Hand-over after the visit to the data-room operator.

They run 40 kW three-phase UPS sets and want longer run time behind each. They need a floor-standing battery cabinet beside the UPS. We expect 1,000 cabinets a year.

**Fixed by the UPS**
- Battery input: plus, midpoint and minus, 192 V nominal per half. The charger is set for valve-regulated lead-acid, 218 V float per half, cut-off 1.67 V a cell.
- Site cables: 70 mm² with M10 lugs, and an earth lug for M8. They may arrive through the floor, the roof or the neighbouring cabinet.
- The UPS must be able to disconnect the battery by a trip signal. It reads the state of the batteries over RS-485 on RJ45.

**Targets**
- At least 15 minutes at 40 kW with new batteries.
- At most 650 wide, 1000 deep and 2300 high (mm).
- At most 1100 kg complete. It is wheeled in without batteries, at most 300 kg.
- Nothing lifted in service may weigh over 25 kg (their handling rule), or need more than 250 N to push or pull.
- A worn battery is changed from the front, without tools, while the rest keep supplying. Cabinets stand flush in a row.
- Complete and unanchored, it must not tip at 10°.
- No live part within reach of a test finger (IP20), also with the door open and a battery out.
- 0 to 40 °C, up to 95% humidity, indoors, no fans.
- Built to IEC 61439-1.

The maker is an enclosure firm with its own sheet-metal, welding, machining and coating shops. Regular suppliers do castings, mouldings, extrusions, pressings, rubber, boards and wiring.

**Design reasoning**

**What 40 kW at ±192 V asks for**

Each half is 96 cells, so cut-off is 2 × 96 × 1.67 = 321 V and the current there is 40,000 / 321 = 125 A. Every string needs 32 blocks of 12 V in series. Fifteen minutes at 40 kW is 10 kWh, but lead-acid gives only part of its nameplate at that rate, so I aim well above it.

The load cases are a full shelf, a battery half drawn, a hard pull on a grip, a 10° tilt, a short circuit, and full load with one battery missing.

**One large string or eight small ones**

A single string of 32 blocks of 72 Ah would store 27.6 kWh. Each block would weigh about 21 kg, which passes the handling rule, but lifting one out opens the whole supply. Eight parallel strings of 9 Ah blocks store the same. Each carries 125 / 8 = 16 A, or 18 A when one string is out. Eight it is.

**What one person lifts**

A 9 Ah block weighs 2.65 kg. Twelve in a case make 32 kg, which is too much. Eight make 21.2 kg, about 23 kg with the case, and two such units make exactly half a string. So a unit is 96 V, four units are a string, and a string fills one shelf.

Blocks standing in pairs would make a pack 130 wide. With 14 for each case, four lanes take 576 and two posts of 45 bring that to 666, over the limit. Laid on their sides, two high and four long, the blocks need only 94. The unit becomes 108 × 159 × 700 at a lane pitch of 110, and four fit an opening of 450.

**Shelves and frame**

Eight rows at a pitch of 177.8 start at a height of 488; a ninth shelf roofs the top bay. Each shelf is 2 mm S355 with a stiffener across it near its middle. It lies on a 14 mm square bar in front and a 20 × 12 flat bar behind, both S235, welded between the posts.

Four units weigh 900 N. With half of that on the front bar, freely supported, it sags 5 × 450 × 450³ / (384 × 210,000 × 3201) = 0.8 mm. With all four drawn, nearly the whole 900 N lies on it and makes at most 1.6 mm. The unit below has 2.8 mm of headroom there, so it still slides.

The posts are lipped channels, 45 × 140 in 2 mm DC01. They stand on a 3 mm base over two channels that carry castors and feet. Complete, each foot takes 985 × 9.81 / 4 = 2.4 kN through a 12 mm tapped plate.

**Electrics below the batteries**

Electrics on top would lower the heavy part, but floor cables would have to climb the whole height, and the breaker would sit near the roof. I put the electrics below 488. Floor cables then land directly, and roof cables drop in the 42 mm between the right side braces and the side panel.

The price is height: the packs' mean centre lies at 488 + 3.5 × 177.8 + 70 = 1180 mm. The feet stand 243 from the middle and the packs lie 4 off it, so the batteries alone tip at atan(239 / 1180) = 11.4°.

**Drawing a unit without dropping it**

A thumb screw through the grip holds each unit to its shelf and stays captive in the grip. Once it is free, the unit slides 319 mm until a spring catch on its lid meets the shelf bar above. The pack's centre is then still 54 mm behind the shelf's front edge, so the unit rests there while the hands change grip. Pressing the catch lets it out.

**Plugging in blind**

Plugs on leads would have to be reached behind the unit. Instead, each unit carries two shrouded contacts that enter a socket in a wall behind the shelves. The socket floats ±1 mm, and funnels lead the noses in. Its blades lie 15 mm behind mouths 9.5 high, out of a test finger's reach.

Each unit has its own 25 A fuse and a board that reports current, voltage and temperature. Every bay has its own data line, so a missing unit silences no other.

**Copper and the disconnect**

Three copper risers of 25 × 5 gather the strings at 125 / 125 = 1 A/mm². They are epoxy-coated between joints and stand 10 mm apart on GPO-3 laminate blocks. A clear polycarbonate guard closes them in, with a 4 mm hole over one joint of each riser for a meter's probe. These holes lie over the screws of the lowest string leads, 528 up, where the rear cover is solid. Over the splices below, a wire pushed through the cover's vents could reach a live bolt.

A plain fused switch would break a fault but has no coil for the UPS to trip. I take a three-pole 160 A breaker for 500 V DC with a shunt trip; float is 436 V. The card supplies tap the UPS side of the breaker, so the cards do not drain a battery that is switched off.

**A door between flush neighbours**

Hinges outside the corner would need a gap between cabinets. The pivots sit inside the door's front corner, so the door opens 115° in a row. There its stile meets the pin's leaf on the deck; at about 123° it would touch the neighbour's door. Its sheet has 8 mm square holes at a pitch of 10, 64% open. Heat and charging gas also leave through slots in the wall, rear cover and roof.

**How it is made**

At 1,000 a year, the frame, shelves and covers are punched or laser cut, folded, and powder coated, the frame after welding. That needs no dedicated press tools, and extruded collars give the thin sheet enough thread.

Units come to 32,000 a year. Tray and lid are moulded in PC-ABS V0, sockets in PA6 V0, and contacts and catches are stamped; the mouldings need draft and even walls. Copper, laminate and bars are sawn and drilled. Guards are cut from sheet and bent hot.

The main bought parts are the blocks, breaker, fuses, 24 V supplies, castors, feet, door handle, locks and latches.

**Order of assembly**

1. Weld and coat the frame; fit castors and feet.
2. Mount the breaker and terminal bars, then the wall with its sockets, the feeders and the control rails.
3. Lay in the shelves from the bottom up; fit the risers and string leads.
4. Fit the control panel with its cards, the signal harness and the riser guard.
5. Fit side panels, rear cover, door and, last, the roof.
6. Units are built on the bench. They fit at any time after step 4; a cabinet that is wheeled in gets them on site, from the bottom up, with the breaker off.

**Check against the brief**

- Run time: to be tested; I estimate 20 minutes.
- Voltage, midpoint, cable lugs and entries: met. Two 96 V units make each half's 192 V, float is 218 / 96 = 2.27 V a cell, the bars have 11 mm holes for M10, the earth stud is M8, and cables enter by floor, roof or either side.
- Trip and RS-485: provided, to be tested with the UPS.
- Size: met, 584 × 907 × 2075 over handle and roof screws, against 650 × 1000 × 2300; levelling adds a few millimetres.
- Mass: met, 985 kg complete (limit 1100) and 985 − 32 × 23 = 249 kg without units (limit 300).
- Lifting: met, 23 kg against 25. The top shelf lies at 488 + 7 × 177.8 = 1733 mm, though, where a unit can slip from raised arms; above shoulder height it must slide out onto a lift table. I send one with the first cabinets for each room, with a platform at least 700 long that rises to 1733 mm. A unit comes out about 720 mm into the aisle, which needs that room and a place for the operator.
- Flush in a row: met, nothing stands out beyond the width of 584, and the door stops at 115°, about 2 mm clear of the neighbour's corner.
- Push and pull: to be tested. Sliding takes about 70 N, and I expect under 200 N to seat.
- Change in service, from the front, without tools: not shown yet. Thumb screw and catch need no tools, and on float the other strings hold the bus, so the contacts part under a few volts. The current that rushes into a new unit must still be worked out against its fuse and contacts. The last connected string may only be drawn with the breaker off. The cards therefore trip the breaker once either half is down to one string, which could not carry 125 A on 25 A fuses anyway. Nor could four, at 31 A each, and five would load their fuses to the full 25 A, so the software must warn below six. They count a string in a half only while both its units there answer. A unit with a blown fuse still answers, so they must check the fuses too. Drawing a unit during a discharge is still to be tested.
- Tipping: met with the units home, 11.4° against 10°, a thin margin. The base has anchor holes.
- IP20 with a unit out: to be tested; by their sizes, the blades lie beyond the finger's reach.
- Temperature and humidity without fans, and IEC 61439-1: to be tested.

Weak spots that stay open. I ask the buyer whether the operator's service rules allow them; if not, the leads and taps need fuses at their live ends, and each half string an isolator at the risers:
- The leads between risers and units, and the control taps, have no fuse on the riser or terminal side. They are kept short and sleeved singly, and saddles hold those that run along the wall or the deck.
- The risers stay live with the breaker open. One unit of every half string must be drawn before their guard comes off. A forgotten one leaves 192 V there, so the guard has a finger-safe probe hole over a joint of each riser, for a meter to show them dead first. The screw heads there lie up to 6.3 mm behind its outer face, so the probe needs a bare tip at least 8 mm long.
- The terminal bars and control taps stay live while the UPS is on, even with the breaker off. Before their guards come off, the breaker must be off and the UPS disconnected. The breaker's guard also covers the feeders' joints, which the strings keep live, so one unit of every half string must be drawn first there too.

To the buyer: the trip at the last string is part of the cards' software, which the model that follows does not show. It must be proved on a cabinet before the first is released. The lift table is not in the model either; it must stand ready before the upper rows are filled, and I need your word that the aisle has room for it.

design.py (build123d, millimetres) builds the pieces and their assembly, and ends with product, the parts list, where each made piece names the folder of its shop programs. Its other words: bodies: what moves as one, the first standing still; joins: how the copies of a body hold; joints: a tree, each at 0 in the pose drawn; stops: copies that meet at the end of a range; couples: gears, screws, belts and cables; order: each copy with the way it comes from, and how far; show: about six seconds of the product at work; limbs: a latch, tab or flap that bends as part of its piece; carries: the load of its use; yearly: how many are made in a year; spec: the ratings, loads, sizes and flows of such a product; turn: leaves its place by turning; tools: tool points with their payload; harnesses: wires and cables with their ends, holds and runs, cut to length. Part 1 of 5:

FILE: design.py
"""Extended run battery cabinet for a 40 kW UPS: eight strings of four 96 V slide-in units, +-192 V DC."""
import math

from build123d import *
from build123d.topology import SkipClean


WIDTH, DEPTH, HEIGHT = 584, 902, 2070
SIDE, BACK = WIDTH / 2, DEPTH / 2

# Sheet, holes and fits
FRAME_T, COVER_T, SKIN_T = 2, 1.5, 1.2
SKIN_R = 3  # inside radius of the long folds in door, side panels and rear cover
PLATE_R, WINDOW_R = 2, 5  # corners of flat plates and of large openings
SEAM_GAP = 0.5  # between the flanges at a folded corner
PLAY, CUT_PLAY = 0.1, 0.2  # in running fits, and round what sits in a cut opening
M3, M4, M5, M6, M8, M10, M12 = 3, 4, 5, 6, 8, 10, 12
PITCH = {M3: 0.5, M4: 0.7, M5: 0.8, M6: 1, M8: 1.25, M10: 1.5, M12: 1.75}  # ISO 261 coarse
CLEAR = {M3: 3.4, M4: 4.5, M5: 5.5, M6: 6.6, M8: 9, M10: 11, M12: 13.5}  # ISO 273 medium
FRAME_HOLE = 6.6  # for an M5 screw where the scatter of the welded frame is taken up
COLLAR_H, HIGH_COLLAR_H, LOW_COLLAR_H = 2, 2.5, 1.3  # of extruded, tapped holes, DIN 7952; the low ones may stand on either side of a sheet
PAN_HEADS = {2.9: (5.5, 2.4), M3: (5.6, 2.4), 3.5: (6.6, 2.9), M4: (8, 3.1), M5: (9.5, 3.7), M6: (12, 4.6)}  # across, high
FLANGE_HEADS = {M3: (6.9, 0.7, 5.2, 1.65, 2), M5: (11.8, 1, 8.8, 2.75, 3)}  # ISO 7380-2: flange across and thick, head across and high, key
HEXAGONS = {M5: (8, 3.5, 4.7), M6: (10, 4, 5.2), M8: (13, 5.3, 6.8), M10: (16, 6.4, 8.4)}  # flats, head, nut
CONICAL = {M5: (5.3, 11, 1.2), M8: (8.4, 18, 2), M10: (10.5, 23, 2.5)}  # washers DIN 6796, pressed flat: bore, across, thick
CONE_T = {d: sizes[2] for d, sizes in CONICAL.items()}
CAM_WASHER = (4.3, 12, 1)  # ISO 7093 M4
WELD_NUT_PILOT, WELD_NUT_FLATS, WELD_NUT_H = 7, 10, 4  # DIN 929 M5
STUD_FLANGE, LUG_T = 2, 1  # of weld studs and ring lugs
DRIVER_SLOT, BEZEL_ANGLE = 1, 30

# Base
BASE_Z, DECK, BASE_T = 25, 90, 3
ANCHOR_D, ANCHOR_Z = 13, 58
ANCHOR_MID, ANCHOR_STEPS = 15, (-278, -196, 196, 278)
SILL_X, SILL_W, SILL_H, SILL_L = 220, 110, 20, 886  # channels under the deck
SILL_Z = DECK - BASE_T - SILL_H

# Feet and castors
FOOT_X, FOOT_Y, FOOT_D, FOOT_PAD = 243, 405, 36, 20
FOOT_L, FOOT_LIFT, FOOT_FLATS, FOOT_KEY = 75, 14, 19, 6
FOOT_PLATE_W, FOOT_PLATE_T = 50, 12
FOOT_NECK = SILL_Z - FOOT_PLATE_T - FOOT_LIFT
FOOT_DROP = FOOT_L - FOOT_NECK - FOOT_LIFT  # until a foot leaves its thread; it keeps the whole of it for the first 8
CASTOR_X, CASTOR_Y = 235, 290
CASTOR_PLATE, CASTOR_T, CASTOR_HOLES = (63.5, 92), 4, (44.5, 73)  # the stock plate of 2 1/2 x 3 5/8 in
RACE_Z, RACE_D, KINGPIN_D, KINGPIN_L = 57, 54, 14, 7.5
WHEEL_D, WHEEL_W, TREAD_R, AXLE_D, TRAIL = 50, 32, 3, 10, 20

# Cable entries in deck and roof
GLAND_PLATE, GLAND_R = (190, 70), 4
GLAND_WINDOW, GLAND_HOLES = (150, 50), (172, 44)
DECK_ENTRY = (60, 300)
ROOF_ENTRY = (253, 180)  # its cables drop straight behind the right side panel, tied to the side braces' webs, apart from all that is live
DATA_ENTRY, BUSH_D, BUSH_L, BUSH_WALL = (8, -401), 22, 10, 1.5  # the link card's cables leave through the deck

# Frame
OPENING = 450  # clear width of a 19 in rack, EIA-310
POST_IN, POST_W, POST_D, POST_LIP = OPENING / 2, 45, 140, 15
POST_FRONT, POST_BACK, POST_TOP = -385, 446, HEIGHT - COVER_T
COVER_SCREW_X = 240  # in the posts' faces
SLING_D, SLING_Z = 30, 1985  # eyes in the posts, for the bare frame
BRACE_W, BRACE_H = 40, 25
BRACE_Y0, BRACE_Y1 = POST_FRONT + POST_D, POST_BACK - POST_D
SIDE_BRACE_W, SIDE_BRACE_H, SIDE_BRACE_Z = 110, 18, (410, 1150, 1890)
BRACE_X = POST_IN + 22  # the outer face of their webs; the flanges point inward, away from the site cables
BRACE_HOLES, PANEL_BRACE_Z = (-167, -46, 46, 167), 411
HEAD_BRACE_Y = (POST_FRONT + 25, BRACE_Y1 + 24)
BEAM_Y, BEAM_Z = (-150, 80), 365  # two beams tie the lowest braces
TIE_SLOT, TIE_SPAN = (10, 4), 12  # pairs of slots for cable ties
POST_TIE, CORNER_TIE = 32, 105
BRACE_TIES, BEAM_TIE_X = (100, 5), (45, 90, 180)
DROP_TIES, DROP_TIE_Z = (36, 4), 28  # for three poles and earth under the roof's entry

# Roof
ROOF_Z, FASCIA_END = 2022, -425
ROOF_LIP, ROOF_VENT_ROWS = 20, 6

# Door
DOOR_Z0, DOOR_Z1, DOOR_HALF, DOOR_BACK = 93, 2019, 289, -390
DOOR_H = DOOR_Z1 - DOOR_Z0
STILE_IN, CORNER_R = 213, 5
CREST_X, CREST_Y, CREST_R = 236, -452.5, 24
FACE_ANGLE, FLANK_ANGLE = 10, 38  # a stile's front falls away to both sides of its crest
FLANK_Y = CREST_Y + (CREST_X - STILE_IN) * math.tan(math.radians(FLANK_ANGLE))
STILE_RETURN, STILE_WALL, STILE_LIP = 256, -411, 17
RAIL_Y, RAIL_H = -433, 23
MESH_Y, MESH_L = -430, DOOR_H - 2 * RAIL_H
MESH_HOLE, MESH_PITCH = 8, 10  # square perforation Qg 8-10, DIN 24041, 64% open
MESH_COUNT, MESH_BAND = (41, 186), 2  # holes across and up; rows in the pattern's repeat
BADGE, BADGE_T, BADGE_X = (80, 30), 2, -171
BUFFER_D, BUFFER_X, BUFFER_Z = 10, 261.5, (480, 1640)

# Pivots inside the door's front corner; up to a right angle the door keeps within the cabinet's width
HINGE_X, HINGE_Y = -276, -435
DOOR_OPEN = DOOR_SWING = 115  # the stile then meets the pin leaf; at 123 the door would touch its neighbour in a row
DOOR_LIFT = 20  # to hang it
PIN_D, PIN_L, PIN_LEAD = 8, 16, 0.8
LEAF_W, LEAF_L, LEAF_T, SOCKET_LEAF_T = 16, 30, 6, 3
HINGE_BUSH, HINGE_FLANGE = (10, 5.5), (15, 1)  # across, long
HINGE_Z = (DECK + LEAF_T, DOOR_Z1)  # outer faces of the bushes' flanges
SHOULDER_L, SHOULDER_THREAD_L, SHOULDER_HEAD, SHOULDER_KEY = 30, 11, (13, 5.5), 4  # ISO 7379 8 x 30
ARM_Z, ARM_EYE, ARM_X = DOOR_Z1 - HINGE_BUSH[1] - SEAM_GAP + SHOULDER_L, 7, (10, 34)  # it passes inside the roof's lip

# Swing handle, about its spindle on the stile's face
HANDLE_X, HANDLE_Z = 263, 1108
DISH_W, DISH_L, DISH_MID = 28, 152, -58
DISH_R, DISH_PROUD, DISH_EDGE = 5, 2.5, 1
DISH_POCKET, POCKET_R, POCKET_DEEP = (20, 140), 3, 6
DISH_BODY, DISH_DEEP = (23, 144), 14
DISH_SCREW_Z, DISH_THREAD_L, HANDLE_CLAMP_L = (-82, -32), 7, 90
LEVER_W, LEVER_L, LEVER_T = 19, 124, 4
LEVER_PIVOT, LEVER_PIN_D, LEVER_LIFT = -5, 2.4, 30
LEVER_STEPS = (24, 40, 116)  # from the pivot: its back thickens, runs level and falls away for the finger
LEVER_FRONT = LEVER_PIVOT - LEVER_T / 2
SPINDLE_D, SPINDLE_LUG, SPINDLE_THREAD_L = 12, 8, 8
KEY_D, KEY_DROP, KEY_SLOT = 16, 101, (1.6, 8)
KEY_L, KEY_STEM_D, KEY_STEM_L = 11, 5, 16
KEY_TAIL_W, KEY_TAIL_L, KEY_TAIL_Y, TAIL_SLOT = 5.2, 7.5, (15.1, 17.5), (8, 18)

# Cam and keeper
CAM_Y, CAM_L, CAM_W, CAM_T = 34, 38, 18, 4
CAM_R, CAM_SQUARE, SQUARE_L = 6, 7, CAM_T - CUT_PLAY
KEEPER_X, KEEPER_HOOK = 229, -419.1
KEEPER_FOOT, KEEPER_NOSE, KEEPER_Z0, KEEPER_Z1 = 23, 10, -32, 10
KEEPER_SLOT, KEEPER_FLOOR, KEEPER_RAMP = 8, -11, (3, 8)
KEEPER_SCREW_X, KEEPER_SCREW_Z = 244, (-22, 0)

# Side panels
PANEL_X, PANEL_Y = 290, 44
PANEL_L, PANEL_H, PANEL_DEEP = 812, 1930, 18
PANEL_EDGE = 13  # of the upright flanges, between which the rear cover comes out with 5 to spare on each side
PORT_Y, PORT_Z, PORT_D = 190, 222, 127
BLANK_D, BLANK_T = 138, 2
BLANK_SKIRT, BLANK_WALL, BLANK_LEAD = 9, 1.6, 0.5
BLANK_DRAW, BLANK_RISE = 0.1, 0.3  # draft of its rim, and of the face under it
BARB, BARB_L = 0.6, 1  # the bead that snaps behind a sheet
LATCH_Y, LATCH_Z, LATCH_W, LATCH_R = 366, 1959, 48, 14
LATCH_WALL, LATCH_BEZEL, LATCH_FLANGE, LATCH_DEEP = 1.5, 0.7, 3, 14
BOLT_IN, BOLT_W, BOLT_T, BOLT_TAIL = 10, 16, 4, 10
BOLT_RIDGE_X, BOLT_RIDGE_Z = -1, (2, 6, 9)  # for the thumb
BOLT_THROW, BOLT_BITE, BOLT_SLOT = 10, 8, (4.6, 20)
LOCK_Z, LOCK_D, LOCK_PROUD = 1977, 30, 2
LOCK_THREAD, LOCK_PITCH, LOCK_FLATS, LOCK_L = 19, 1, 16, 8
BARREL_D, BARREL_KEYWAY, BARREL_THREAD_L = 13, 3.5, 6
LOCK_NUT, LOCK_CAM_L, LOCK_CAM_T, LOCK_SLOT = (24, 3), 54, 3, 80
BARREL_END, BARREL_SQUARE_L = LOCK_CAM_T / 2 - BOLT_IN, LOCK_CAM_T - CUT_PLAY
PEG_Y, PEG_IN, PEG_D, PEG_L = 230, 11, 5, 8
PEG_HEAD, PEG_TIGHT = (6.5, 0.6), 0.09

# Rear cover
REAR_Z0, REAR_Z1, REAR_FLANGE, REAR_GAP = 92, 2018, 14, 0.8
REAR_SCREW_Z = (150, 750, 1350, 1950)
VENT, VENT_PITCH, VENT_COUNT = (70, 5), (82, 12), (5, 12)
VENT_Z = (380, 1100, 1880)

# Bays
ROWS, ROW_PITCH, FIRST_SHELF = 8, 4 * 44.45, 488
LANES, LANE_PITCH = 4, 110
SHELF_Z = [FIRST_SHELF + row * ROW_PITCH for row in range(ROWS)]
LEVELS = [*SHELF_Z, FIRST_SHELF + ROWS * ROW_PITCH]  # one more shelf roofs the top bay
BAY_GAP = 2  # shelves and wall lie against the left posts, and leave this to the right ones for the scatter of folds, welds and coat
BAY_X = -BAY_GAP / 2
LANE_X = [BAY_X + (lane - (LANES - 1) / 2) * LANE_PITCH for lane in range(LANES)]

# Shelves
SHELF_HALF = (OPENING - BAY_GAP) / 2
SHELF_FRONT, SHELF_BACK, SHELF_SIDE, SHELF_STOP = POST_FRONT + FRAME_T, 351, 30, 24
SHELF_BAR, REAR_BAR = 14, (20, 12)  # each shelf lies on a square bar, EN 10059, and a flat one, EN 10058
SHELF_SCREW_Y, SHELF_SCREW_Z, SHELF_R = (-340, 334), 18, 1.5 * FRAME_T
GUIDE_Y, GUIDE_L = (-305, -180, -55, 140, 300), 40
LANE_GUIDE, SIDE_GUIDE = (3.6, 7), (8, 3)  # wide, high
STIFFENER_Y, STIFFENER_W, STIFFENER_H, STIFFENER_BRIM = 40, 60, 14, 16

# Connector wall
WALL_Y, WALL_Z0, WALL_Z1, WALL_FLANGE = 356, 385, 1915, 30
WALL_SCREW_X, REAR_BAR_Z = (-203, 203), -FRAME_T - REAR_BAR[1] / 2
FEEDER_NOTCH, HARNESS_NOTCH = (112, 13), (30, 80)  # in its lower edge: wide, high
WALL_VENT_Z = (40, 52)  # over each shelf, as are the ties
TIE_BRIDGE = (24, 6, 4)  # long, wide, high
TIE_X, TIE_Z = [x + 25 for x in LANE_X], 125
LEAD_TIE_X, LEAD_TIE_Z = (110, 0), 14

# Push-in saddles that keep the unfused leads apart and off the steel
SADDLE_PITCH, SADDLE_W, SADDLE_H, SADDLE_T = 20, 12, 4, 1.2
SADDLE_SEAT, SADDLE_TUNNEL = 7, 5
SADDLE_HOLE, SADDLE_NOSE, SADDLE_SLIT = 4.8, 3, 1.6

# Case of a battery unit; its origin is the middle of its lower front edge
UNIT_W, UNIT_H, UNIT_L = 108, 159, 700
UNIT_Y, SPLIT = -350, 82
CHEEK_TOP, CHEEK_FOOT = 8, 18
STEP_Y, STEP_Z, STEP_EDGE = 27, 114, 3
CASE_T, RIB_T, DRAFT, RIB_DRAFT = 2.5, 1.6, 1, 0.5
CASE_R, CASE_EDGE_R, FLOOR_R, ROOT_R = 4, 3, 1, 0.6
LIP_H, LIP_T, MOULD_PLAY = 3, 1.15, 0.2
CASE_VENT, CASE_VENT_Y = (30, 2.5), (80, 90, 560, 570)

# Screws of the case
CASE_SCREW, CASE_SCREW_HOLE, PILOT_D, PILOT_L = (3.5, 13), 3.8, 2.9, 12
PILLAR_D, PILLAR_CORE, BOSS_D = 12, 8, 8
FRONT_PILLARS, REAR_BOSSES = ([(-x, y), (x, y)] for x, y in ((20, 19), (40, 678)))
FLUTE_W, FLUTE_ENDS = 11, (64, 92)  # the side walls step in under and over the rear screws

# Blocks of 12 V 9 Ah, on their sides, and what seats them
BLOCK_L, BLOCK_W, BLOCK_H, BLOCK_EDGE = 151, 65, 94, 1.5
BLOCK_X, BLOCK_Y, BLOCK_Z, BLOCK_SCATTER = -50, 38, 5.5, 1  # each size of a block may be off by so much
VALVE_STRIP, VALVE_STRIP_T = (139, 16), 0.4
TAB_W, TAB_T, TAB_L = 6.35, 0.8, 10  # push-on tabs, IEC 61210
TAB_RISE, TAB_END, TAB_Z = 3, 12, 22
PACK_L, PACK_TOP = 4 * BLOCK_L, BLOCK_Z + 2 * BLOCK_W
PACK_X, PACK_Y, PACK_END = BLOCK_X + BLOCK_H / 2, BLOCK_Y + PACK_L / 2, BLOCK_Y + PACK_L
PAD_W, PAD_L, PAD_DROP, PAD_TAPES = 80, 596, 120, 138
PAD_HOLE, PAD_WINDOW = 20, (36, 58)  # for the boss and the pit of the catch
PAD_T, PAD_SQUEEZE = 10, 3  # the foam takes up the scatter of the pack's length and height
POCKET_Y = (BLOCK_Y - PAD_T + PAD_SQUEEZE, PACK_END)
KERB_X, KERB_H = BLOCK_X + BLOCK_H + BLOCK_SCATTER + MOULD_PLAY + RIB_T / 2, 7
RIB_X, RIB_L = (-35, PACK_X, 29), 594
BULKHEAD_W, BULKHEAD_H = 104, 38
FENCE_L, FENCE_Y, FENCE_LAP = 26, -56, 4  # short ribs of the lid beside each upper block
END_RIB_W, END_RIB_LAP = 60, 6

# Grip, retaining screw and label
GRIP_W, GRIP_H, GRIP_D = 97, 12, 14
GRIP_OUT, GRIP_Z, GRIP_R, GRIP_EDGE_R = 58, 2, 2, 1.5
GRIP_STEM, GRIP_STEM_END, GRIP_T = 20, 1, 3
GRIP_TONGUE, GRIP_TONGUE_Y = (59, 28), 11
GRIP_SEAT, GRIP_POCKET = 8, (60, 27.5)  # in the tray's floor
GRIP_SCREW_Y, GRIP_SCREW_WELL = 16, 7.5
SPIGOT_H, SPIGOT_CORE = 8, 4
RETAINER_Y, RETAINER_TURNS = -14, 10  # five turns free it from the shelf, the rest park it in the grip
RETAINER_HEAD, RETAINER_EDGE = (16, 3.5), 0.4  # across, high
RETAINER_L, RETAINER_THREAD_L, RETAINER_WAIST = 18, 6, 3.5
RETAINER_BOSS, RETAINER_WELL, RETAINER_WELL_H = (10.5, 13), (6, 8), 7
RETAINER_SLOT, RETAINER_FLOAT = 3.8, 2  # the tray may be so much short, never long; the waist then moves ahead into a keyhole
LABEL, LABEL_T, LABEL_X, LABEL_Z = (36, 13), 0.2, 22, 71

# Safety catch
CATCH_FOOT, CATCH_Y, CATCH_SEAT = 398, 300, 148.5
CATCH_W, CATCH_T, CATCH_ROOT, CATCH_RISE = 28, 1.2, -8, 16.5
THUMB_W, THUMB_L, THUMB_Z, CATCH_SLIT, CATCH_PRESS = 12, 38, (10.8, 9.8), (2, 38), 4
CATCH_WELL, CATCH_WELL_Y = (31, 149), 332
THUMB_PIT, THUMB_PIT_Y, THUMB_PIT_DEEP = 42, 281, 6.5  # the tongue bends on its own, and needs 16 of travel to lower the prongs by 6
CATCH_SCREW, CATCH_HOLE, CATCH_PILOT, CATCH_BOSS, CATCH_BOSS_L = (2.9, 9.5), 3.2, 2.3, 7, 9
UNIT_DRAWN = UNIT_Y + CATCH_Y - SHELF_FRONT - SHELF_BAR  # as far as the catch
UNIT_OUT = 770  # clear of the bay, with the catch pressed

# Sense board and fuse
BOARD_T, BOARD_R, BOARD_HOLE = 1.6, 1, 3.2
SENSE_W, SENSE_Y0, SENSE_Y1 = 96, 644, 695
TONGUE_W, TONGUE_END = 15, 712
STRING_AMPS, LEG_HOLE = 16, 3.5
LEAD_TABS = ((40, 651), (33, 664))  # push-on tabs for the pack's plus and minus
PROBE_X, PROBE_Z = (-18, -40), 118  # tape and tip of the thermistor on the last block
FUSE_D, FUSE_L, FUSE_CAP, FUSE_BODY = 10.3, 38, 10, 9.9  # IEC 60269-2 size 10 x 38
FUSE_Y, FUSE_UP, FUSE_END_PLAY = 655, 9, 0.75
CLIP_X, CLIP_W, CLIP_T = (FUSE_L - FUSE_CAP) / 2, 8, 0.7
CLIP_MOUTH, CLIP_STOP_W = 8.8, 4
CLIP_LEG_Y, CLIP_LEG_W, CLIP_LEG_L, CLIP_HOLE = 3.35, 1.6, 3, 2

# The unit's plug
POLE_X, POLE_Z = 21, SPLIT + 2.8
TONGUE_Z = SPLIT - BOARD_T / 2 - POLE_Z
PLUG_PLATE, PLUG_T, PLUG_R = (66, 22), 2, 2
NOSE_W, NOSE_H, NOSE_END, NOSE_WALL, NOSE_LEAD = 16, 9, 731.5, 1.5, 1
CHAMBER, BLADE_MOUTH, TONGUE_SLOT = (12, 6.3), (10.7, 2.4), (17.4, 2)
CONTACT_W, CONTACT_T, CONTACT_FOOT = 10, 0.8, 12
CONTACT_LEAF_W, CONTACT_BOX_X, CONTACT_BOX_Y = 7.5, 5.4, (1.5, 15.5)
CONTACT_KNEE, CONTACT_POINT, CONTACT_BITE, CONTACT_FLARE = 16.5, 30.5, 0.35, (34, 1.5)
CONTACT_LEG_Y, CONTACT_LEG_W, CONTACT_LEG_L = -5, 2, 3.4
CONTACT_WINDOW, CONTACT_WINDOW_Y = (4, 7.5), -5.25
CONTACT_LEGS = [(x, SENSE_Y1 + CONTACT_LEG_Y) for x in (-POLE_X, POLE_X)]

# The bay's socket
SOCKET_W, SOCKET_H, SOCKET_L, SOCKET_FLOOR = 64, 15, 30.5, 3
SOCKET_FLANGE, FLOAT = (68, 28), 1
NOSE_PLAY, FUNNEL, FUNNEL_DEEP, FUNNEL_ANGLE = 0.5, 3.5, 2, 40
SIGNAL_W, SIGNAL_H, SIGNAL_SEAT, SIGNAL_DRAFT = 24, 13, 12, 0.6
SIGNAL_GAP, SIGNAL_HOOD = 0.3, (10, 10)  # round the signal socket at the tunnel's mouth; over its latch, wide and high
HOUSING_WALL, HOUSING_L, HOUSING_STOP = 2, 20, (10, 1.5)  # the signal socket, a crimp housing on the harness
LATCH_ARM, LATCH_ARM_L, LATCH_ARM_GAP = (5, 1), 23, 1.5
WING_H, WING_T, WING_L, WING_TIP, WING_NOTCH = 9, 1.4, 21.5, FRAME_T + 0.3, 3.5
WING_OUT, WING_ROOT, WING_GAP = 5.6, 1.9, 1  # from the socket's side
WING_GROOVE = (0.7, 0.6, 0.3)  # in that side: at the flange, the wing's tip and its root
SHUT_DRAFT = 3  # where steel shuts on steel
BLADE_W, BLADE_T = 9.5, 1.2  # push-on tab, IEC 61210
BLADE_RECESS = 15  # behind a mouth 9.5 high, which the test finger of IEC 60529 enters by less than 12
BLADE_TIP, BLADE_END, BLADE_LEAD, TAIL_LEAD = BLADE_RECESS - CASE_T, 45, 1.5, 1
RECEPTACLE_L, DETENT_D, DETENT_BACK = 12, 1.8, 5  # its dimple snaps into the tail's hole, IEC 61210
BLADE_SHOULDER, BLADE_SHANK, BLADE_STAKE = 2, 11, (1.2, 1.5)
SHROUD, SHROUD_L = (16, 9), 15  # round the insulated receptacle on a blade's tail
EDGE_H, EDGE_L, EDGE_WALL, EDGE_PITCH = 9, 14, 2.5, 2.54  # card-edge sockets
EDGE_SLOT, EDGE_PLAY, EDGE_LEAD, EDGE_OUT = 9, 0.5, 1.5, 2

# Breaker
BREAKER_X, BREAKER_Z = -119, 180
BREAKER_FACE, BREAKER_PROUD, POLE_SEAM, POLE_SEAM_X = (82, 57), 2, 1.5, 20
TOGGLE_W, TOGGLE_L, TOGGLE_T, TOGGLE_THROW = 16, 40, 9, 30
TOGGLE_Y, TOGGLE_SLOT, TOGGLE_WELL = 8, 28, 18
BREAKER, BREAKER_Y, BREAKER_R = (105, 74, 160), -373, 3
BREAKER_BACK = BREAKER_Y + BREAKER[1]
BREAKER_HOLES, BREAKER_THREAD_L = (35, 70), 10
STAB_W, STAB_T, STAB_L = 20, 8, 44  # rear terminals
CHUTE_VENT, CHUTE_VENTS, CHUTE_VENT_DEEP = (22, 3), (7, 4), 4
LEAD_OUTLET, LEAD_OUTLET_H = (12, 24), 3
BRACKET_W, BRACKET_H, BRACKET_D = 150, 175, 100
BRACKET_FOOT, BRACKET_FEET, BRACKET_WINDOW = 22, (176, 40), (112, 28)

# Bars
BAR_W, BAR_T, BAR_PITCH = 25, 5, 35
BAR_X = [BREAKER_X + pole * BAR_PITCH for pole in (-1, 0, 1)]  # plus, midpoint, minus
BAR_END = (12.5, 42.5)  # holes of a bar end 25, DIN 43673
LOAD_Z, LINE_Z, LUG_Y = 120, 245, BREAKER_BACK + 32
TERMINAL_Y, TERMINAL_TOP = 380, 215
TERMINAL_Z = [TERMINAL_TOP - hole for hole in BAR_END]
CONTROL_TAP_Y = -238  # on the UPS's side of the breaker, so that the cards draw nothing from a battery that is switched off
FEEDER_STEP_Y, FEEDER_Z = 135, 385  # the feeders step up over the room in which the site cables bend
SUPPORT_L, SUPPORT_W, SUPPORT_H, SUPPORT_FIX = 150, 20, 65, 63
SUPPORT_THREAD, SUPPORT_DRILL, DRILL_POINT = 17, 21, 118  # blind M6 holes
SUPPORT_Z = [z + 155 for z in SHELF_Z[::2]]
DECK_SUPPORT_Y, DECK_SUPPORT_L, DECK_SUPPORT_FIX = (0, 325), 110, BAR_PITCH / 2
FEEDER_SUPPORT_H = BEAM_Z - LINE_Z - BAR_T
RISER_Y, RISER_Z0, RISER_Z1, TAP_Z = WALL_Y + FRAME_T + SUPPORT_H, 405, 1785, 40
SPLICE_Z = [RISER_Z0 + hole for hole in BAR_END]
LUG_SCREW_L, JOINT_BOLT_L, TERMINAL_BOLT_L = 10, 20, 25
LINK_L, TAP_LENGTHS = 105, ((135, 110, 90), (190, 140, 90), (250, 170, 90))  # free lengths of the link between two sockets, and of the control taps

# Guards and earthing
GUARD_Y, GUARD_TOP, GUARD_W, GUARD_DEEP = 412, 372, 150, 72
GUARD_FOOT, GUARD_SCREW_X, GUARD_SCREW_Y = 26, 55, 428
SHIELD_Y, SHIELD_WING, SHIELD_SCREW_Y = GUARD_Y - GUARD_DEEP, 20, 356
CABLE_NOTCH = (19, 45)  # for 70 mm2; a finger in an empty one ends 30 short of the bar
BREAKER_GUARD_Y, BREAKER_GUARD_SPINE, BREAKER_GUARD_FIX = BREAKER_BACK + BRACKET_D + 5, (-100, -52), (63, 16)
BAR_SLOT, TAP_HOLE, TAP_HOLE_Z = 9, 10, 138
RISER_GUARD_X, RISER_GUARD_Z, RISER_GUARD_GAPS = (-221, -11), (380, 1890), (3, 11)  # its ends and its side stand so far off the wall
SPACER_H, SPACER_THREAD_L = 15, 10
RISER_GUARD_FIX = (-SUPPORT_FIX, SUPPORT_FIX)
METER_HOLE = 4  # lets a probe's tip through to a tap screw, but no finger; the rear cover has no vents near it
EARTH_STUD, EARTH_STUD_L = (0, 390), 25
SILL_BOND_X, DOOR_BOND_Y, DOOR_BOND_Z, BOND_STUD_L = -195, -400.5, 400, 12
DECK_BOND, PANEL_BOND, STRAP_BIGHT = (-35, 100), (-PEG_IN, 205), (-100, 150)  # from the middle of a side panel's foot
SIDE_STRAP_L, DOOR_STRAP_L = 190, 355

# Fronts of the lower and upper compartments
FRONT_W, FRONT_Y = 496, POST_FRONT - FRAME_T
FRONT_Z0, FRONT_Z1, FRONT_SCREW_Z = 92, 470, (130, 250, 440)
BREAKER_GAP = 1
HEADER_Z0, HEADER_Z1, HEADER_SCREW_Z = LEVELS[-1] - SHELF_BAR, 2040, (1920, 2000)
ACCESS_X0, ACCESS_X1, ACCESS_Z0, ACCESS_Z1 = 76, 222, 96, 420
ACCESS_SCREW = (167, 105)
ACCESS_WINDOW, ACCESS_WINDOW_Z, HEAD_ROOM = (90, 260), 250, 9
LAMP, LAMP_D, LAMP_BEZEL, LENS_D, LENS_H = (-150, 268), 11, 2, 5, 1.5
LAMP_THREAD, LAMP_THREAD_L, LAMP_NUT = (M8, 0.75), 12, (13, 4)
LAMP_L, LAMP_TAIL_D = 22, 6

# Cards
CARD_X, CARD_SCREW, FACE_RIM, FACE_DROP, FACE_R = 16, 48, 6, 2, 1.5
CARD_SCREW_L, CARD_SCREW_HEAD = 7, (8, 6)
CAGE_SCREW, CAGE_SCREW_Z = 86, (222, 286)
# Their fronts: level of the tabs, height, height of the screws, reach of the left screw
MONITOR_A, MONITOR_B = (165, 36, 16, CARD_SCREW), (202, 36, 16, CARD_SCREW)
LINK_CARD, SUPPLY_CARD = (248, 60, 44, CARD_SCREW), (319, 36, 16, CAGE_SCREW)
CARDS = (MONITOR_A, MONITOR_B, LINK_CARD, SUPPLY_CARD)
CARD_W, CARD_L, CARD_TONGUE = 73, 139, 40
CARD_KEY_X, CARD_KEY_W, CARD_KEY_SLOT = -EDGE_PITCH, 1.2, 2  # in way 7 of the slot that carries 24 V
CARD_FIX, CARD_TAB_W, CARD_TAB_L = (27, 10), 8, 16
CARD_WINDOW_W, CARD_WINDOW_LAPS = 76, (0.5, 3.5)  # a front covers its window by so much below and above
JACK, JACK_X, JACK_LAP = (16, 21, 27), -8, 1
JACK_PORT, JACK_KEY, JACK_DEEP = (11.9, 6.9), (6.2, 3), 14  # RJ45, IEC 60603-7
JACK_PORT_PITCH, JACK_KEY_PITCH = 11, 20
DIAL_X, DIAL_Z, DIAL_D, DIAL_HOLE, DIAL_OUT = 12, 7, 6, 7, 4
SWITCH_W, SWITCH_D, DIAL_IN = 10, 8, 5

# Card cage and backplane
CAGE_IN, CAGE_D, CAGE_Z0, CAGE_Z1, CAGE_FLANGE = 37.5, 156, 150, 355, 94
CAGE_TIE_Y, CAGE_TIE_Z = (-275, -320), 290
CARD_GUIDE_L, CARD_GUIDE_GAP, CARD_GUIDE_H = 100, 2, 4
CARD_TIP = FRAME_T + CAGE_D - EDGE_L + EDGE_SLOT - 1
BACKPLANE_W, BACKPLANE_HOLES = 116, (100, 180)
# Headers behind the backplane: from its middle, and over the floor
ROW_HEADERS = ((0, 186), (0, 227))
BREAKER_HEADER, TRIP_HEADER, SUPPLY_HEADER = (0, 272), (28, 272), (-24, 298)
ROW_LINES = ("+5V", "GND", *(f"DATA{lane + 1}" for lane in range(LANES)))  # to each row; every bay has a data line of its own
ROW_COLOURS = ("red", "black", "white", "yellow", "green", "blue")
ROW_WIRE_D, SIGNAL_WIRE_D, PROBE_WIRE_D, STRING_WIRE_D, SLEEVED_WIRE_D = 1, 1.4, 2.6, 4.6, 5.2
SPIRAL_T = 0.5  # of the wrap round the signal harness

# Control fuses, 24 V supplies and the terminals of the trip cable, behind the access cover
DIN_X, DIN_Z = 163, (190, 325)
DIN_PLATE_Y, DIN_PLATE_X0, DIN_PLATE_Z, DIN_PLATE_SCREW_Z = -276, 96, (145, 410), (170, 370)
DIN_PLATE_LEG, DIN_PLATE_FIX = 26, 16
DIN_PLATE_TIE_X, DIN_PLATE_TIE_Z = 107, (250, 395)
DIN_W, DIN_TROUGH, DIN_H, DIN_T, DIN_R = 35, 27, 7.5, 1, 0.8  # top-hat rail TH 35-7.5, IEC 60715
DIN_L, DIN_SLOT, DIN_SLOT_R, DIN_PITCH = 100, (15, 5.3), 2.5, 25
DIN_HOOK, DIN_HEEL = 1.2, 4.5  # a foot's reach behind the lips, and its depth
HOLDER_W, HOLDER_H, HOLDER_SHOULDER, HOLDER_NOSE = 17.5, 82, 44, (60, 45)  # modular device, DIN 43880
HOLDER_FUSE_Y, HOLDER_MOUTH, HOLDER_SCREW_D, HOLDER_SCREWS = -36, (8, 8), 7, 68
DRAWER, DRAWER_L, DRAWER_TRAVEL, DRAWER_SNAP = (13.5, 42), 42, 36, 0.4
DRAWER_PULL = [(0, 12), (0, 18), (-6, 18), (-6, 8), (-4, 8), (-4, 12)]  # section of its finger hook
MODULE_H, MODULE_D, MODULE_SCREWS, MODULE_WAYS = 90, 54.5, 78, 8  # the supplies, each one pole wide
CLAMP_W, CLAMP_H, CLAMP_D, CLAMP_BEVEL = 6.2, 46, 38, (10, 6)
CLAMP_MOUTH, CLAMP_SCREW_D, CLAMP_SCREWS = (4.4, 5), 4.4, 22
STOP_W, STOP_D, STOP_SCREW_D = 8, 28, 5
MOUTH_Y, MOUTH_DEEP = -20, 8

CUT = Mode.SUBTRACT
SIGNS = (-1, 1)
LEAN, SHUT_LEAN = (math.tan(math.radians(angle)) for angle in (DRAFT, SHUT_DRAFT))
MITRE = 2 - math.sqrt(2)  # a chamfer's legs shorten by so much of the wall on its inside


def at_x(x):
    """Sketch plane with y across and z up; it extrudes to the right."""
    return Plane.YZ.offset(x)


def at_y(y):
    """Sketch plane with x across and z up; it extrudes to the front."""
    return Plane.XZ.offset(-y)


def at_z(z):
    return Plane.XY.offset(z)


def grid(us, vs):
    return [(u, v) for v in vs for u in us]


def corners(size, middle=(0, 0)):
    return [(middle[0] + u * size[0] / 2, middle[1] + v * size[1] / 2) for u, v in grid(SIGNS, SIGNS)]


def spaced(pitch, count, middle=0):
    return [middle + (k - (count - 1) / 2) * pitch for k in range(count)]


def grown(size, rim):
    return [side + 2 * rim for side in size]


def symmetric(right):
    """A whole outline from its right half."""
    return right + [(-u, v) for u, v in right[::-1]]


def discs(plane, d, spots=((0, 0),)):
    with BuildSketch(plane) as sketch:
        with Locations(*spots):
            Circle(d / 2)
    return sketch.sketch


def pads(plane, w, h, spots=((0, 0),), r=0):
    with BuildSketch(plane) as sketch:
        with Locations(*spots):
            RectangleRounded(w, h, r) if r else Rectangle(w, h)
    return sketch.sketch


def outline(plane, points, r=0):
    """A polygon, given anticlockwise, with its corners rounded by r."""
    with BuildSketch(plane) as sketch:
        Polygon(*points, align=None)
        if r:
            fillet(sketch.vertices(), r)
    return sketch.sketch


def hexagon(plane, flats):
    with BuildSketch(plane) as sketch:
        RegularPolygon(flats / 2, 6, major_radius=False)
    return sketch.sketch


def strip(plane, line, t, radii=None, r=None):
    """Section of bent sheet. The metal lies left of the line; inside radii are radii[number of the corner], or r, or t."""
    face = [Vector(*p) for p in line]
    lefts = [Vector(a.Y - b.Y, b.X - a.X).normalized() for a, b in zip(face, face[1:])]
    pairs = list(zip([lefts[0], *lefts], [*lefts, lefts[-1]]))
    back = [p + (a + b) * (t / (1 + a.dot(b))) for p, (a, b) in zip(face, pairs)]
    with BuildSketch(plane) as sketch:
        Polygon(*[(p.X, p.Y) for p in face + back[::-1]], align=None)
        for k in range(1, len(face) - 1):
            inside = (radii or {}).get(k, r or t)
            inner, outer = (back[k], face[k]) if pairs[k][0].cross(pairs[k][1]).Z > 0 else (face[k], back[k])
            fillet(sketch.vertices().sort_by_distance(inner)[0], inside)
            fillet(sketch.vertices().sort_by_distance(outer)[0], inside + t)
    return sketch.sketch


def channel(plane, w, h, t, r=None):
    return strip(plane, [(-w / 2, h), (-w / 2, 0), (w / 2, 0), (w / 2, h)], t, r=r)


def block(xs, ys, zs, mode=Mode.ADD):
    """A box between the given faces."""
    with Locations((sum(xs) / 2, sum(ys) / 2, sum(zs) / 2)):
        Box(*(abs(b - a) for a, b in (xs, ys, zs)), mode=mode)


def pierce(sketch, reach):
    """Cuts the sketch through what lies within reach on both sides of its plane."""
    steps = [(face, face.normal_at() * reach) for face in (sketch if isinstance(sketch, list) else sketch.faces())]
    add([Solid.extrude(face.moved(Pos(-step)), 2 * step) for face, step in steps], mode=CUT)


def collars(plane, d, t, spots, high):
    """Extruded, tapped holes in a sheet; they rise from its face on the plane."""
    extrude(discs(plane, d + t, spots), high)
    pierce(discs(plane, d, spots), max(t, abs(high)))


def pan(plane, length, width, ends, sides, t, r):
    """A sheet whose outer face lies on the plane, with flanges of those depths and relieved, closed corners."""
    relief = r + 1.5 * t
    for across, span, run, deep, short in ((plane.x_dir, length, width, ends, t + SEAM_GAP), (plane.y_dir, width, length, sides, 0)):
        section = Plane(plane.origin, across, across.cross(plane.z_dir))
        extrude(channel(section, span, deep, t, r), run / 2 - r - t, both=True)
        extrude(pads(section, t, deep - relief, [(s * (span - t) / 2, (deep + relief) / 2) for s in SIGNS]), run / 2 - short, both=True)


def bridges(planes, length, width, high, t):
    """Lanced bridges; each plane lies along its bridge, with its origin on the sheet and its y the way they rise."""
    knee = t * math.tan(math.radians(22.5))
    foot, top = (length + knee) / 2, (length + knee) / 2 - high
    hump = [(-foot, -t), (foot, -t), (foot, 0), (top, high), (-top, high), (-foot, 0)]
    room = [(-foot + knee, -t), (foot - knee, -t), (top - knee, high - t), (-top + knee, high - t)]
    extrude([outline(plane, hump).face() for plane in planes], width / 2, both=True)
    pierce([outline(plane, room).face() for plane in planes], width / 2)


def tie_slots(plane, spots, upright=False):
    """A pair of slots at each spot, for a tie round wires that run across the plane, or up it."""
    order = -1 if upright else 1
    pairs = [(u + du, v + dv) for u, v in spots for du, dv in ((0, s * TIE_SPAN / 2)[::order] for s in SIGNS)]
    pierce(pads(plane, *TIE_SLOT[::order], pairs), FRAME_T)


def faces_on(part, plane):
    return [face for face in part.faces().filter_by(plane) if abs(plane.to_local_coords(face.center()).Z) < 0.01]


def roots(part, plane):
    """The edges at which ribs and bosses stand on a floor."""
    return [edge for face in faces_on(part, plane) for wire in face.inner_wires() for edge in wire.edges()]


def rims(part, plane):
    return [edge for face in faces_on(part, plane) for edge in face.outer_wire().edges()]


def face_y(x):
    """The sloping front of a stile."""
    return CREST_Y + (x - CREST_X) * math.tan(math.radians(FACE_ANGLE))


# Screw patterns that two pieces share
BRACKET_SPOTS = corners(BRACKET_FEET, (BREAKER_X, BREAKER_BACK + BRACKET_FEET[1]))
GUARD_SPOTS, SHIELD_SPOTS = (grid(spaced(2 * GUARD_SCREW_X, 2, BREAKER_X), [y]) for y in (GUARD_SCREW_Y, SHIELD_SCREW_Y))
BREAKER_GUARD_SPOTS = grid(spaced(2 * BREAKER_GUARD_FIX[0], 2, BREAKER_X), [BREAKER_GUARD_Y + BREAKER_GUARD_FIX[1]])
DECK_SUPPORT_SPOTS = grid((BREAKER_X - DECK_SUPPORT_FIX, BREAKER_X + DECK_SUPPORT_FIX), DECK_SUPPORT_Y)
WALL_SPOTS = grid(WALL_SCREW_X, [z + REAR_BAR_Z for z in LEVELS[::2]])
SUPPORT_SPOTS = grid((BREAKER_X - SUPPORT_FIX, BREAKER_X + SUPPORT_FIX), SUPPORT_Z)
ROOF_SPOTS, ROOF_PLATE_SPOTS = grid(BRACE_HOLES[::3], HEAD_BRACE_Y), corners(GLAND_HOLES[::-1], ROOF_ENTRY)
BRACE_SPOTS = grid(BRACE_HOLES[1::2], [PANEL_BRACE_Z])
FRONT_SPOTS, HEADER_SPOTS, REAR_SPOTS = (grid((-COVER_SCREW_X, COVER_SCREW_X), z) for z in (FRONT_SCREW_Z, HEADER_SCREW_Z, REAR_SCREW_Z))
KEEPER_SPOTS = [(KEEPER_SCREW_X, HANDLE_Z + z) for z in KEEPER_SCREW_Z]
CARD_SPOTS = [(CARD_X + x, foot + up) for foot, _, up, left in CARDS for x in (-left, CARD_SCREW)]
CAGE_SPOTS = grid((CARD_X - CAGE_SCREW, CARD_X + CAGE_SCREW), CAGE_SCREW_Z)
CARD_FIX_SPOTS = grid((-CARD_FIX[0], CARD_FIX[0]), [CARD_FIX[1]])
BACKPLANE_SPOTS = corners(BACKPLANE_HOLES, (CARD_X, (CAGE_Z0 + CAGE_Z1) / 2))
CLIP_LEGS = corners((2 * CLIP_X, 2 * CLIP_LEG_Y), (0, FUSE_Y))
HANDLE_Y = face_y(HANDLE_X)
DIN_PLATE_SPOTS = grid([DIN_PLATE_Y - DIN_PLATE_FIX], DIN_PLATE_SCREW_Z)
RAIL_SPOTS = grid(spaced(3 * DIN_PITCH, 2, DIN_X), DIN_Z)
CLAMPS_X, HOLDERS_X = -3 * HOLDER_W / 2, 2 * CLAMP_W  # four terminals and three holders, side by side about the middle of their rail
WALL_TIE_SPOTS, LEAD_SADDLE_SPOTS = (grid(xs, [level + z for level in SHELF_Z]) for xs, z in ((TIE_X, TIE_Z), (LEAD_TIE_X, LEAD_TIE_Z)))
TAP_SADDLES = [Pos(-20, -145, 0), Location((DIN_X + HOLDERS_X, -240, 0), (0, 0, -90))]  # on the deck, beside the bars and behind the fuses
POST_TIE_Z = [level + POLE_Z - drop for level in SHELF_Z for drop in (ROW_PITCH / 2, 0)]
WALL_TIE_Y, BRACE_TIE_Y = WALL_Y + FRAME_T + TIE_BRIDGE[2], spaced(*BRACE_TIES, (BRACE_Y0 + BRACE_Y1) / 2)


# Base and frame

def make_base():
    with BuildPart() as part:
        pan(Plane((0, 0, 0), (1, 0, 0), (0, 0, -1)), WIDTH, DEPTH, DECK - BASE_Z, DECK - BASE_Z, BASE_T, BASE_T)
        pierce(discs(at_x(0), ANCHOR_D, [(ANCHOR_MID + y, ANCHOR_Z - DECK) for y in ANCHOR_STEPS]), SIDE)
        # Key holes over the feet, seats of the side panels' pegs and the cable entries
        pierce(discs(at_z(0), CLEAR[M12], corners((2 * FOOT_X, 2 * FOOT_Y))), BASE_T)
        pierce(discs(at_z(0), CLEAR[PEG_D], corners((2 * (PANEL_X - PEG_IN), 2 * PEG_Y), (0, PANEL_Y))), BASE_T)
        pierce(pads(at_z(0), *GLAND_WINDOW, [DECK_ENTRY], WINDOW_R), BASE_T)
        pierce(discs(at_z(0), BUSH_D, [DATA_ENTRY]), BASE_T)
        # Seats of the door's pin and of the saddles
        pierce(discs(at_z(0), PIN_D, [(HINGE_X, HINGE_Y)]), BASE_T)
        pierce(discs(at_z(0), SADDLE_HOLE, [place * Pos(0, s * SADDLE_PITCH) for place, s in grid(TAP_SADDLES, SIGNS)]), BASE_T)
        # Screws of gland plate, breaker bracket, guards and bar supports
        collars(at_z(-BASE_T), M5, BASE_T, corners(GLAND_HOLES, DECK_ENTRY) + BRACKET_SPOTS + GUARD_SPOTS + BREAKER_GUARD_SPOTS + SHIELD_SPOTS, -COLLAR_H)
        pierce(discs(at_z(0), CLEAR[M6], DECK_SUPPORT_SPOTS), BASE_T)
    return part.part


def make_base_channel():
    with BuildPart() as part:
        extrude(channel(at_y(0), SILL_W, SILL_H, BASE_T), SILL_L / 2, both=True)
        pierce(discs(at_z(0), CLEAR[M12], grid([FOOT_X - SILL_X], (-FOOT_Y, FOOT_Y))), BASE_T)
        collars(at_z(BASE_T), M6, BASE_T, [p for s in SIGNS for p in corners(CASTOR_HOLES, (CASTOR_X - SILL_X, s * CASTOR_Y))], HIGH_COLLAR_H)
    return part.part


def make_foot_plate():  # spreads a foot's 2.4 kN over the channel
    with BuildPart() as part:
        extrude(pads(at_z(0), FOOT_PLATE_W, FOOT_PLATE_W), FOOT_PLATE_T)
        Hole(M12 / 2)
    return part.part


def post(web_holes, face_holes):
    """A lipped channel with its web on x = 0 and its face on y = 0; holes are given at their height over the floor."""
    with BuildPart() as part:
        line = [(POST_W, POST_D - POST_LIP), (POST_W, POST_D), (0, POST_D), (0, 0), (POST_W, 0), (POST_W, POST_LIP)]
        extrude(strip(at_z(0), line, FRAME_T), POST_TOP - DECK)
        if web_holes:
            pierce(discs(at_x(0), FRAME_HOLE, [(y, z - DECK) for y, z in web_holes]), FRAME_T)
        collars(at_y(FRAME_T), M5, FRAME_T, [(abs(x) - POST_IN, z - DECK) for x, z in face_holes], -COLLAR_H)
        # Sling eye and slots for cable ties
        pierce(discs(at_x(0), SLING_D, [(POST_D / 2, SLING_Z - DECK)]), FRAME_T)
        tie_slots(at_x(0), grid([POST_TIE], [z - DECK for z in POST_TIE_Z]), upright=True)
        tie_slots(at_x(0), [(CORNER_TIE, SIDE_BRACE_Z[0] - DECK)])
    return part.part


def mirrored(shape, *planes):
    with BuildPart() as part:
        add(shape)
        for plane in planes:
            mirror(about=plane, mode=Mode.REPLACE)
    return part.part


def shelf_holes(y):
    return grid([y], [z + SHELF_SCREW_Z for z in LEVELS])


def front_post(face_holes, web_holes):
    return post([(y - POST_FRONT, z) for y, z in web_holes], grid([COVER_SCREW_X], FRONT_SCREW_Z + HEADER_SCREW_Z) + face_holes)


def rear_post(web_holes=()):
    return post([(POST_BACK - y, z) for y, z in web_holes], grid([COVER_SCREW_X], REAR_SCREW_Z))


def make_latch_post():
    return front_post(KEEPER_SPOTS, DIN_PLATE_SPOTS)


def make_hinge_post():
    return mirrored(front_post([], shelf_holes(SHELF_SCREW_Y[0])), Plane.YZ)


def make_right_rear_post():
    return mirrored(rear_post(), Plane.XZ)


def make_left_rear_post():
    return mirrored(rear_post(shelf_holes(SHELF_SCREW_Y[1])), Plane.XZ, Plane.YZ)


def make_side_brace():
    with BuildPart() as part:
        extrude(channel(at_y(0), SIDE_BRACE_W, SIDE_BRACE_H, FRAME_T), (BRACE_Y1 - BRACE_Y0) / 2, both=True)
        tie_slots(at_z(0), grid([0], spaced(*BRACE_TIES)), upright=True)
        tie_slots(at_z(0), grid([DROP_TIE_Z], spaced(*DROP_TIES, ROOF_ENTRY[1] - (BRACE_Y0 + BRACE_Y1) / 2)))
    return part.part


def make_cross_brace():
    with BuildPart() as part:
        extrude(channel(at_x(0), BRACE_W, BRACE_H, FRAME_T), POST_IN, both=True)
        collars(at_z(FRAME_T), M5, FRAME_T, grid(BRACE_HOLES, [0]), COLLAR_H)
    return part.part

def make_cable_beam():  # the front one carries the control wiring, the rear one the feeders
    with BuildPart() as part:
        extrude(channel(at_x(0), BRACE_W, BRACE_H, FRAME_T), BRACE_X - FRAME_T, both=True)
        pierce(discs(at_z(0), CLEAR[M6], grid(spaced(BAR_PITCH, 2, BREAKER_X), [0])), FRAME_T)
        tie_slots(at_z(0), grid(BEAM_TIE_X, [0]))
    return part.part


def make_deck_gland_plate():  # taken off and drilled on site for the conduits
    with BuildPart() as part:
        extrude(pads(at_z(0), *GLAND_PLATE, r=GLAND_R), FRAME_T)
        pierce(discs(at_z(0), CLEAR[M5], corners(GLAND_HOLES)), FRAME_T)
    return part.part


def make_roof_gland_plate():  # lies on top of the roof
    return make_deck_gland_plate()


def make_cable_bush():
    neck, bore = BUSH_D / 2 - PLAY, BUSH_D / 2 - BUSH_WALL
    barb = [(neck - BLANK_LEAD, -BUSH_L), (neck + BARB, -BASE_T - BARB_L), (neck + BARB, -BASE_T), (neck, -BASE_T)]
    head = [(neck, 0), (neck + 2 * BARB, 0), (neck + 2 * BARB, BUSH_WALL), (bore, BUSH_WALL)]
    with BuildPart() as part:
        revolve(outline(at_y(0), [(bore, -BUSH_L), *barb, *head]), Axis.Z)
        chamfer(part.edges().filter_by(GeomType.CIRCLE).group_by(Axis.Z)[-1], ROOT_R)
    return part.part


def saddle(ways, t):
    """A strip with a seat for each wire along x and a tunnel for its tie; two split, barbed stems hold it in a sheet."""
    seats, stem = grid([0], spaced(SADDLE_PITCH, ways)), SADDLE_HOLE - PLAY
    stems = seats[::ways - 1]
    with BuildPart() as part:
        extrude(pads(at_z(0), SADDLE_W, (ways - 1) * SADDLE_PITCH + SADDLE_W, r=PLATE_R), SADDLE_T)
        extrude(pads(at_z(0), SADDLE_W, SADDLE_SEAT, seats), SADDLE_H)
        extrude(pads(at_z(SADDLE_T), SADDLE_TUNNEL, SADDLE_SEAT, seats), SADDLE_H - 2 * SADDLE_T, mode=CUT)
        extrude(discs(at_z(0), stem, stems), -t - CUT_PLAY)
        extrude(discs(at_z(-t - CUT_PLAY), stem + 2 * BARB, stems), -SADDLE_NOSE, taper=BEZEL_ANGLE)
        pierce(pads(at_z(-t - SADDLE_NOSE), SADDLE_SLIT, SADDLE_SEAT, stems), t + SADDLE_NOSE)
    return part.part


def make_levelling_foot():
    with BuildPart() as part:
        extrude(discs(at_z(0), FOOT_D), FOOT_PAD)
        chamfer(part.edges().sort_by(Axis.Z)[-1], PLATE_R)
        extrude(hexagon(at_z(0), FOOT_FLATS), FOOT_NECK)
        extrude(discs(at_z(0), M12), FOOT_L)
        chamfer(part.edges().sort_by(Axis.Z)[-1], PITCH[M12] / 2)
        pierce(hexagon(at_z(FOOT_L), FOOT_KEY), FOOT_KEY)
    return part.part


def make_castor_plate():
    with BuildPart() as part:
        extrude(pads(at_z(SILL_Z), *CASTOR_PLATE, r=WINDOW_R), -CASTOR_T)
        extrude(discs(at_z(RACE_Z), RACE_D), SILL_Z - RACE_Z)
        pierce(discs(at_z(SILL_Z), CLEAR[M6], corners(CASTOR_HOLES)), CASTOR_T)
        pierce(discs(at_z(RACE_Z), KINGPIN_D + PLAY), KINGPIN_L + SEAM_GAP)
    return part.part


def make_castor_fork():
    axle, gap, crown = WHEEL_D / 2, WHEEL_W / 2 + SEAM_GAP, RACE_D / 3
    leg = [(-crown, RACE_Z - 1), (TRAIL - AXLE_D, axle - AXLE_D), (TRAIL + AXLE_D, axle - AXLE_D), (crown, RACE_Z - 1)]
    with BuildPart() as part:
        extrude(outline(at_x(0), leg), gap + CASTOR_T, both=True)
        block((-gap, gap), (-WHEEL_D, WHEEL_D), (0, RACE_Z), CUT)
        extrude(discs(at_z(RACE_Z), RACE_D + CASTOR_T / 2), -CASTOR_T)
        extrude(discs(at_z(RACE_Z), KINGPIN_D), KINGPIN_L)
        extrude(discs(at_x(0), AXLE_D, [(TRAIL, axle)]), gap + 1.5 * CASTOR_T, both=True)
    return part.part


def make_castor_wheel():
    with BuildPart() as part:
        extrude(discs(at_x(0), WHEEL_D), WHEEL_W / 2, both=True)
        fillet(part.edges().filter_by(GeomType.CIRCLE), TREAD_R)
        pierce(discs(at_x(0), AXLE_D + PLAY), WHEEL_W)
    return part.part


# Roof

def fascia_line():
    """The roof's front from left to right: it repeats the door's stiles."""
    right = [(STILE_IN, FLANK_Y), (CREST_X, CREST_Y), (SIDE, face_y(SIDE)), (SIDE, FASCIA_END)]
    return [(-x, y) for x, y in right[::-1]] + right


def fascia_section():
    return strip(at_z(0), fascia_line(), COVER_T, {1: CORNER_R, 2: CREST_R, 5: CREST_R, 6: CORNER_R})
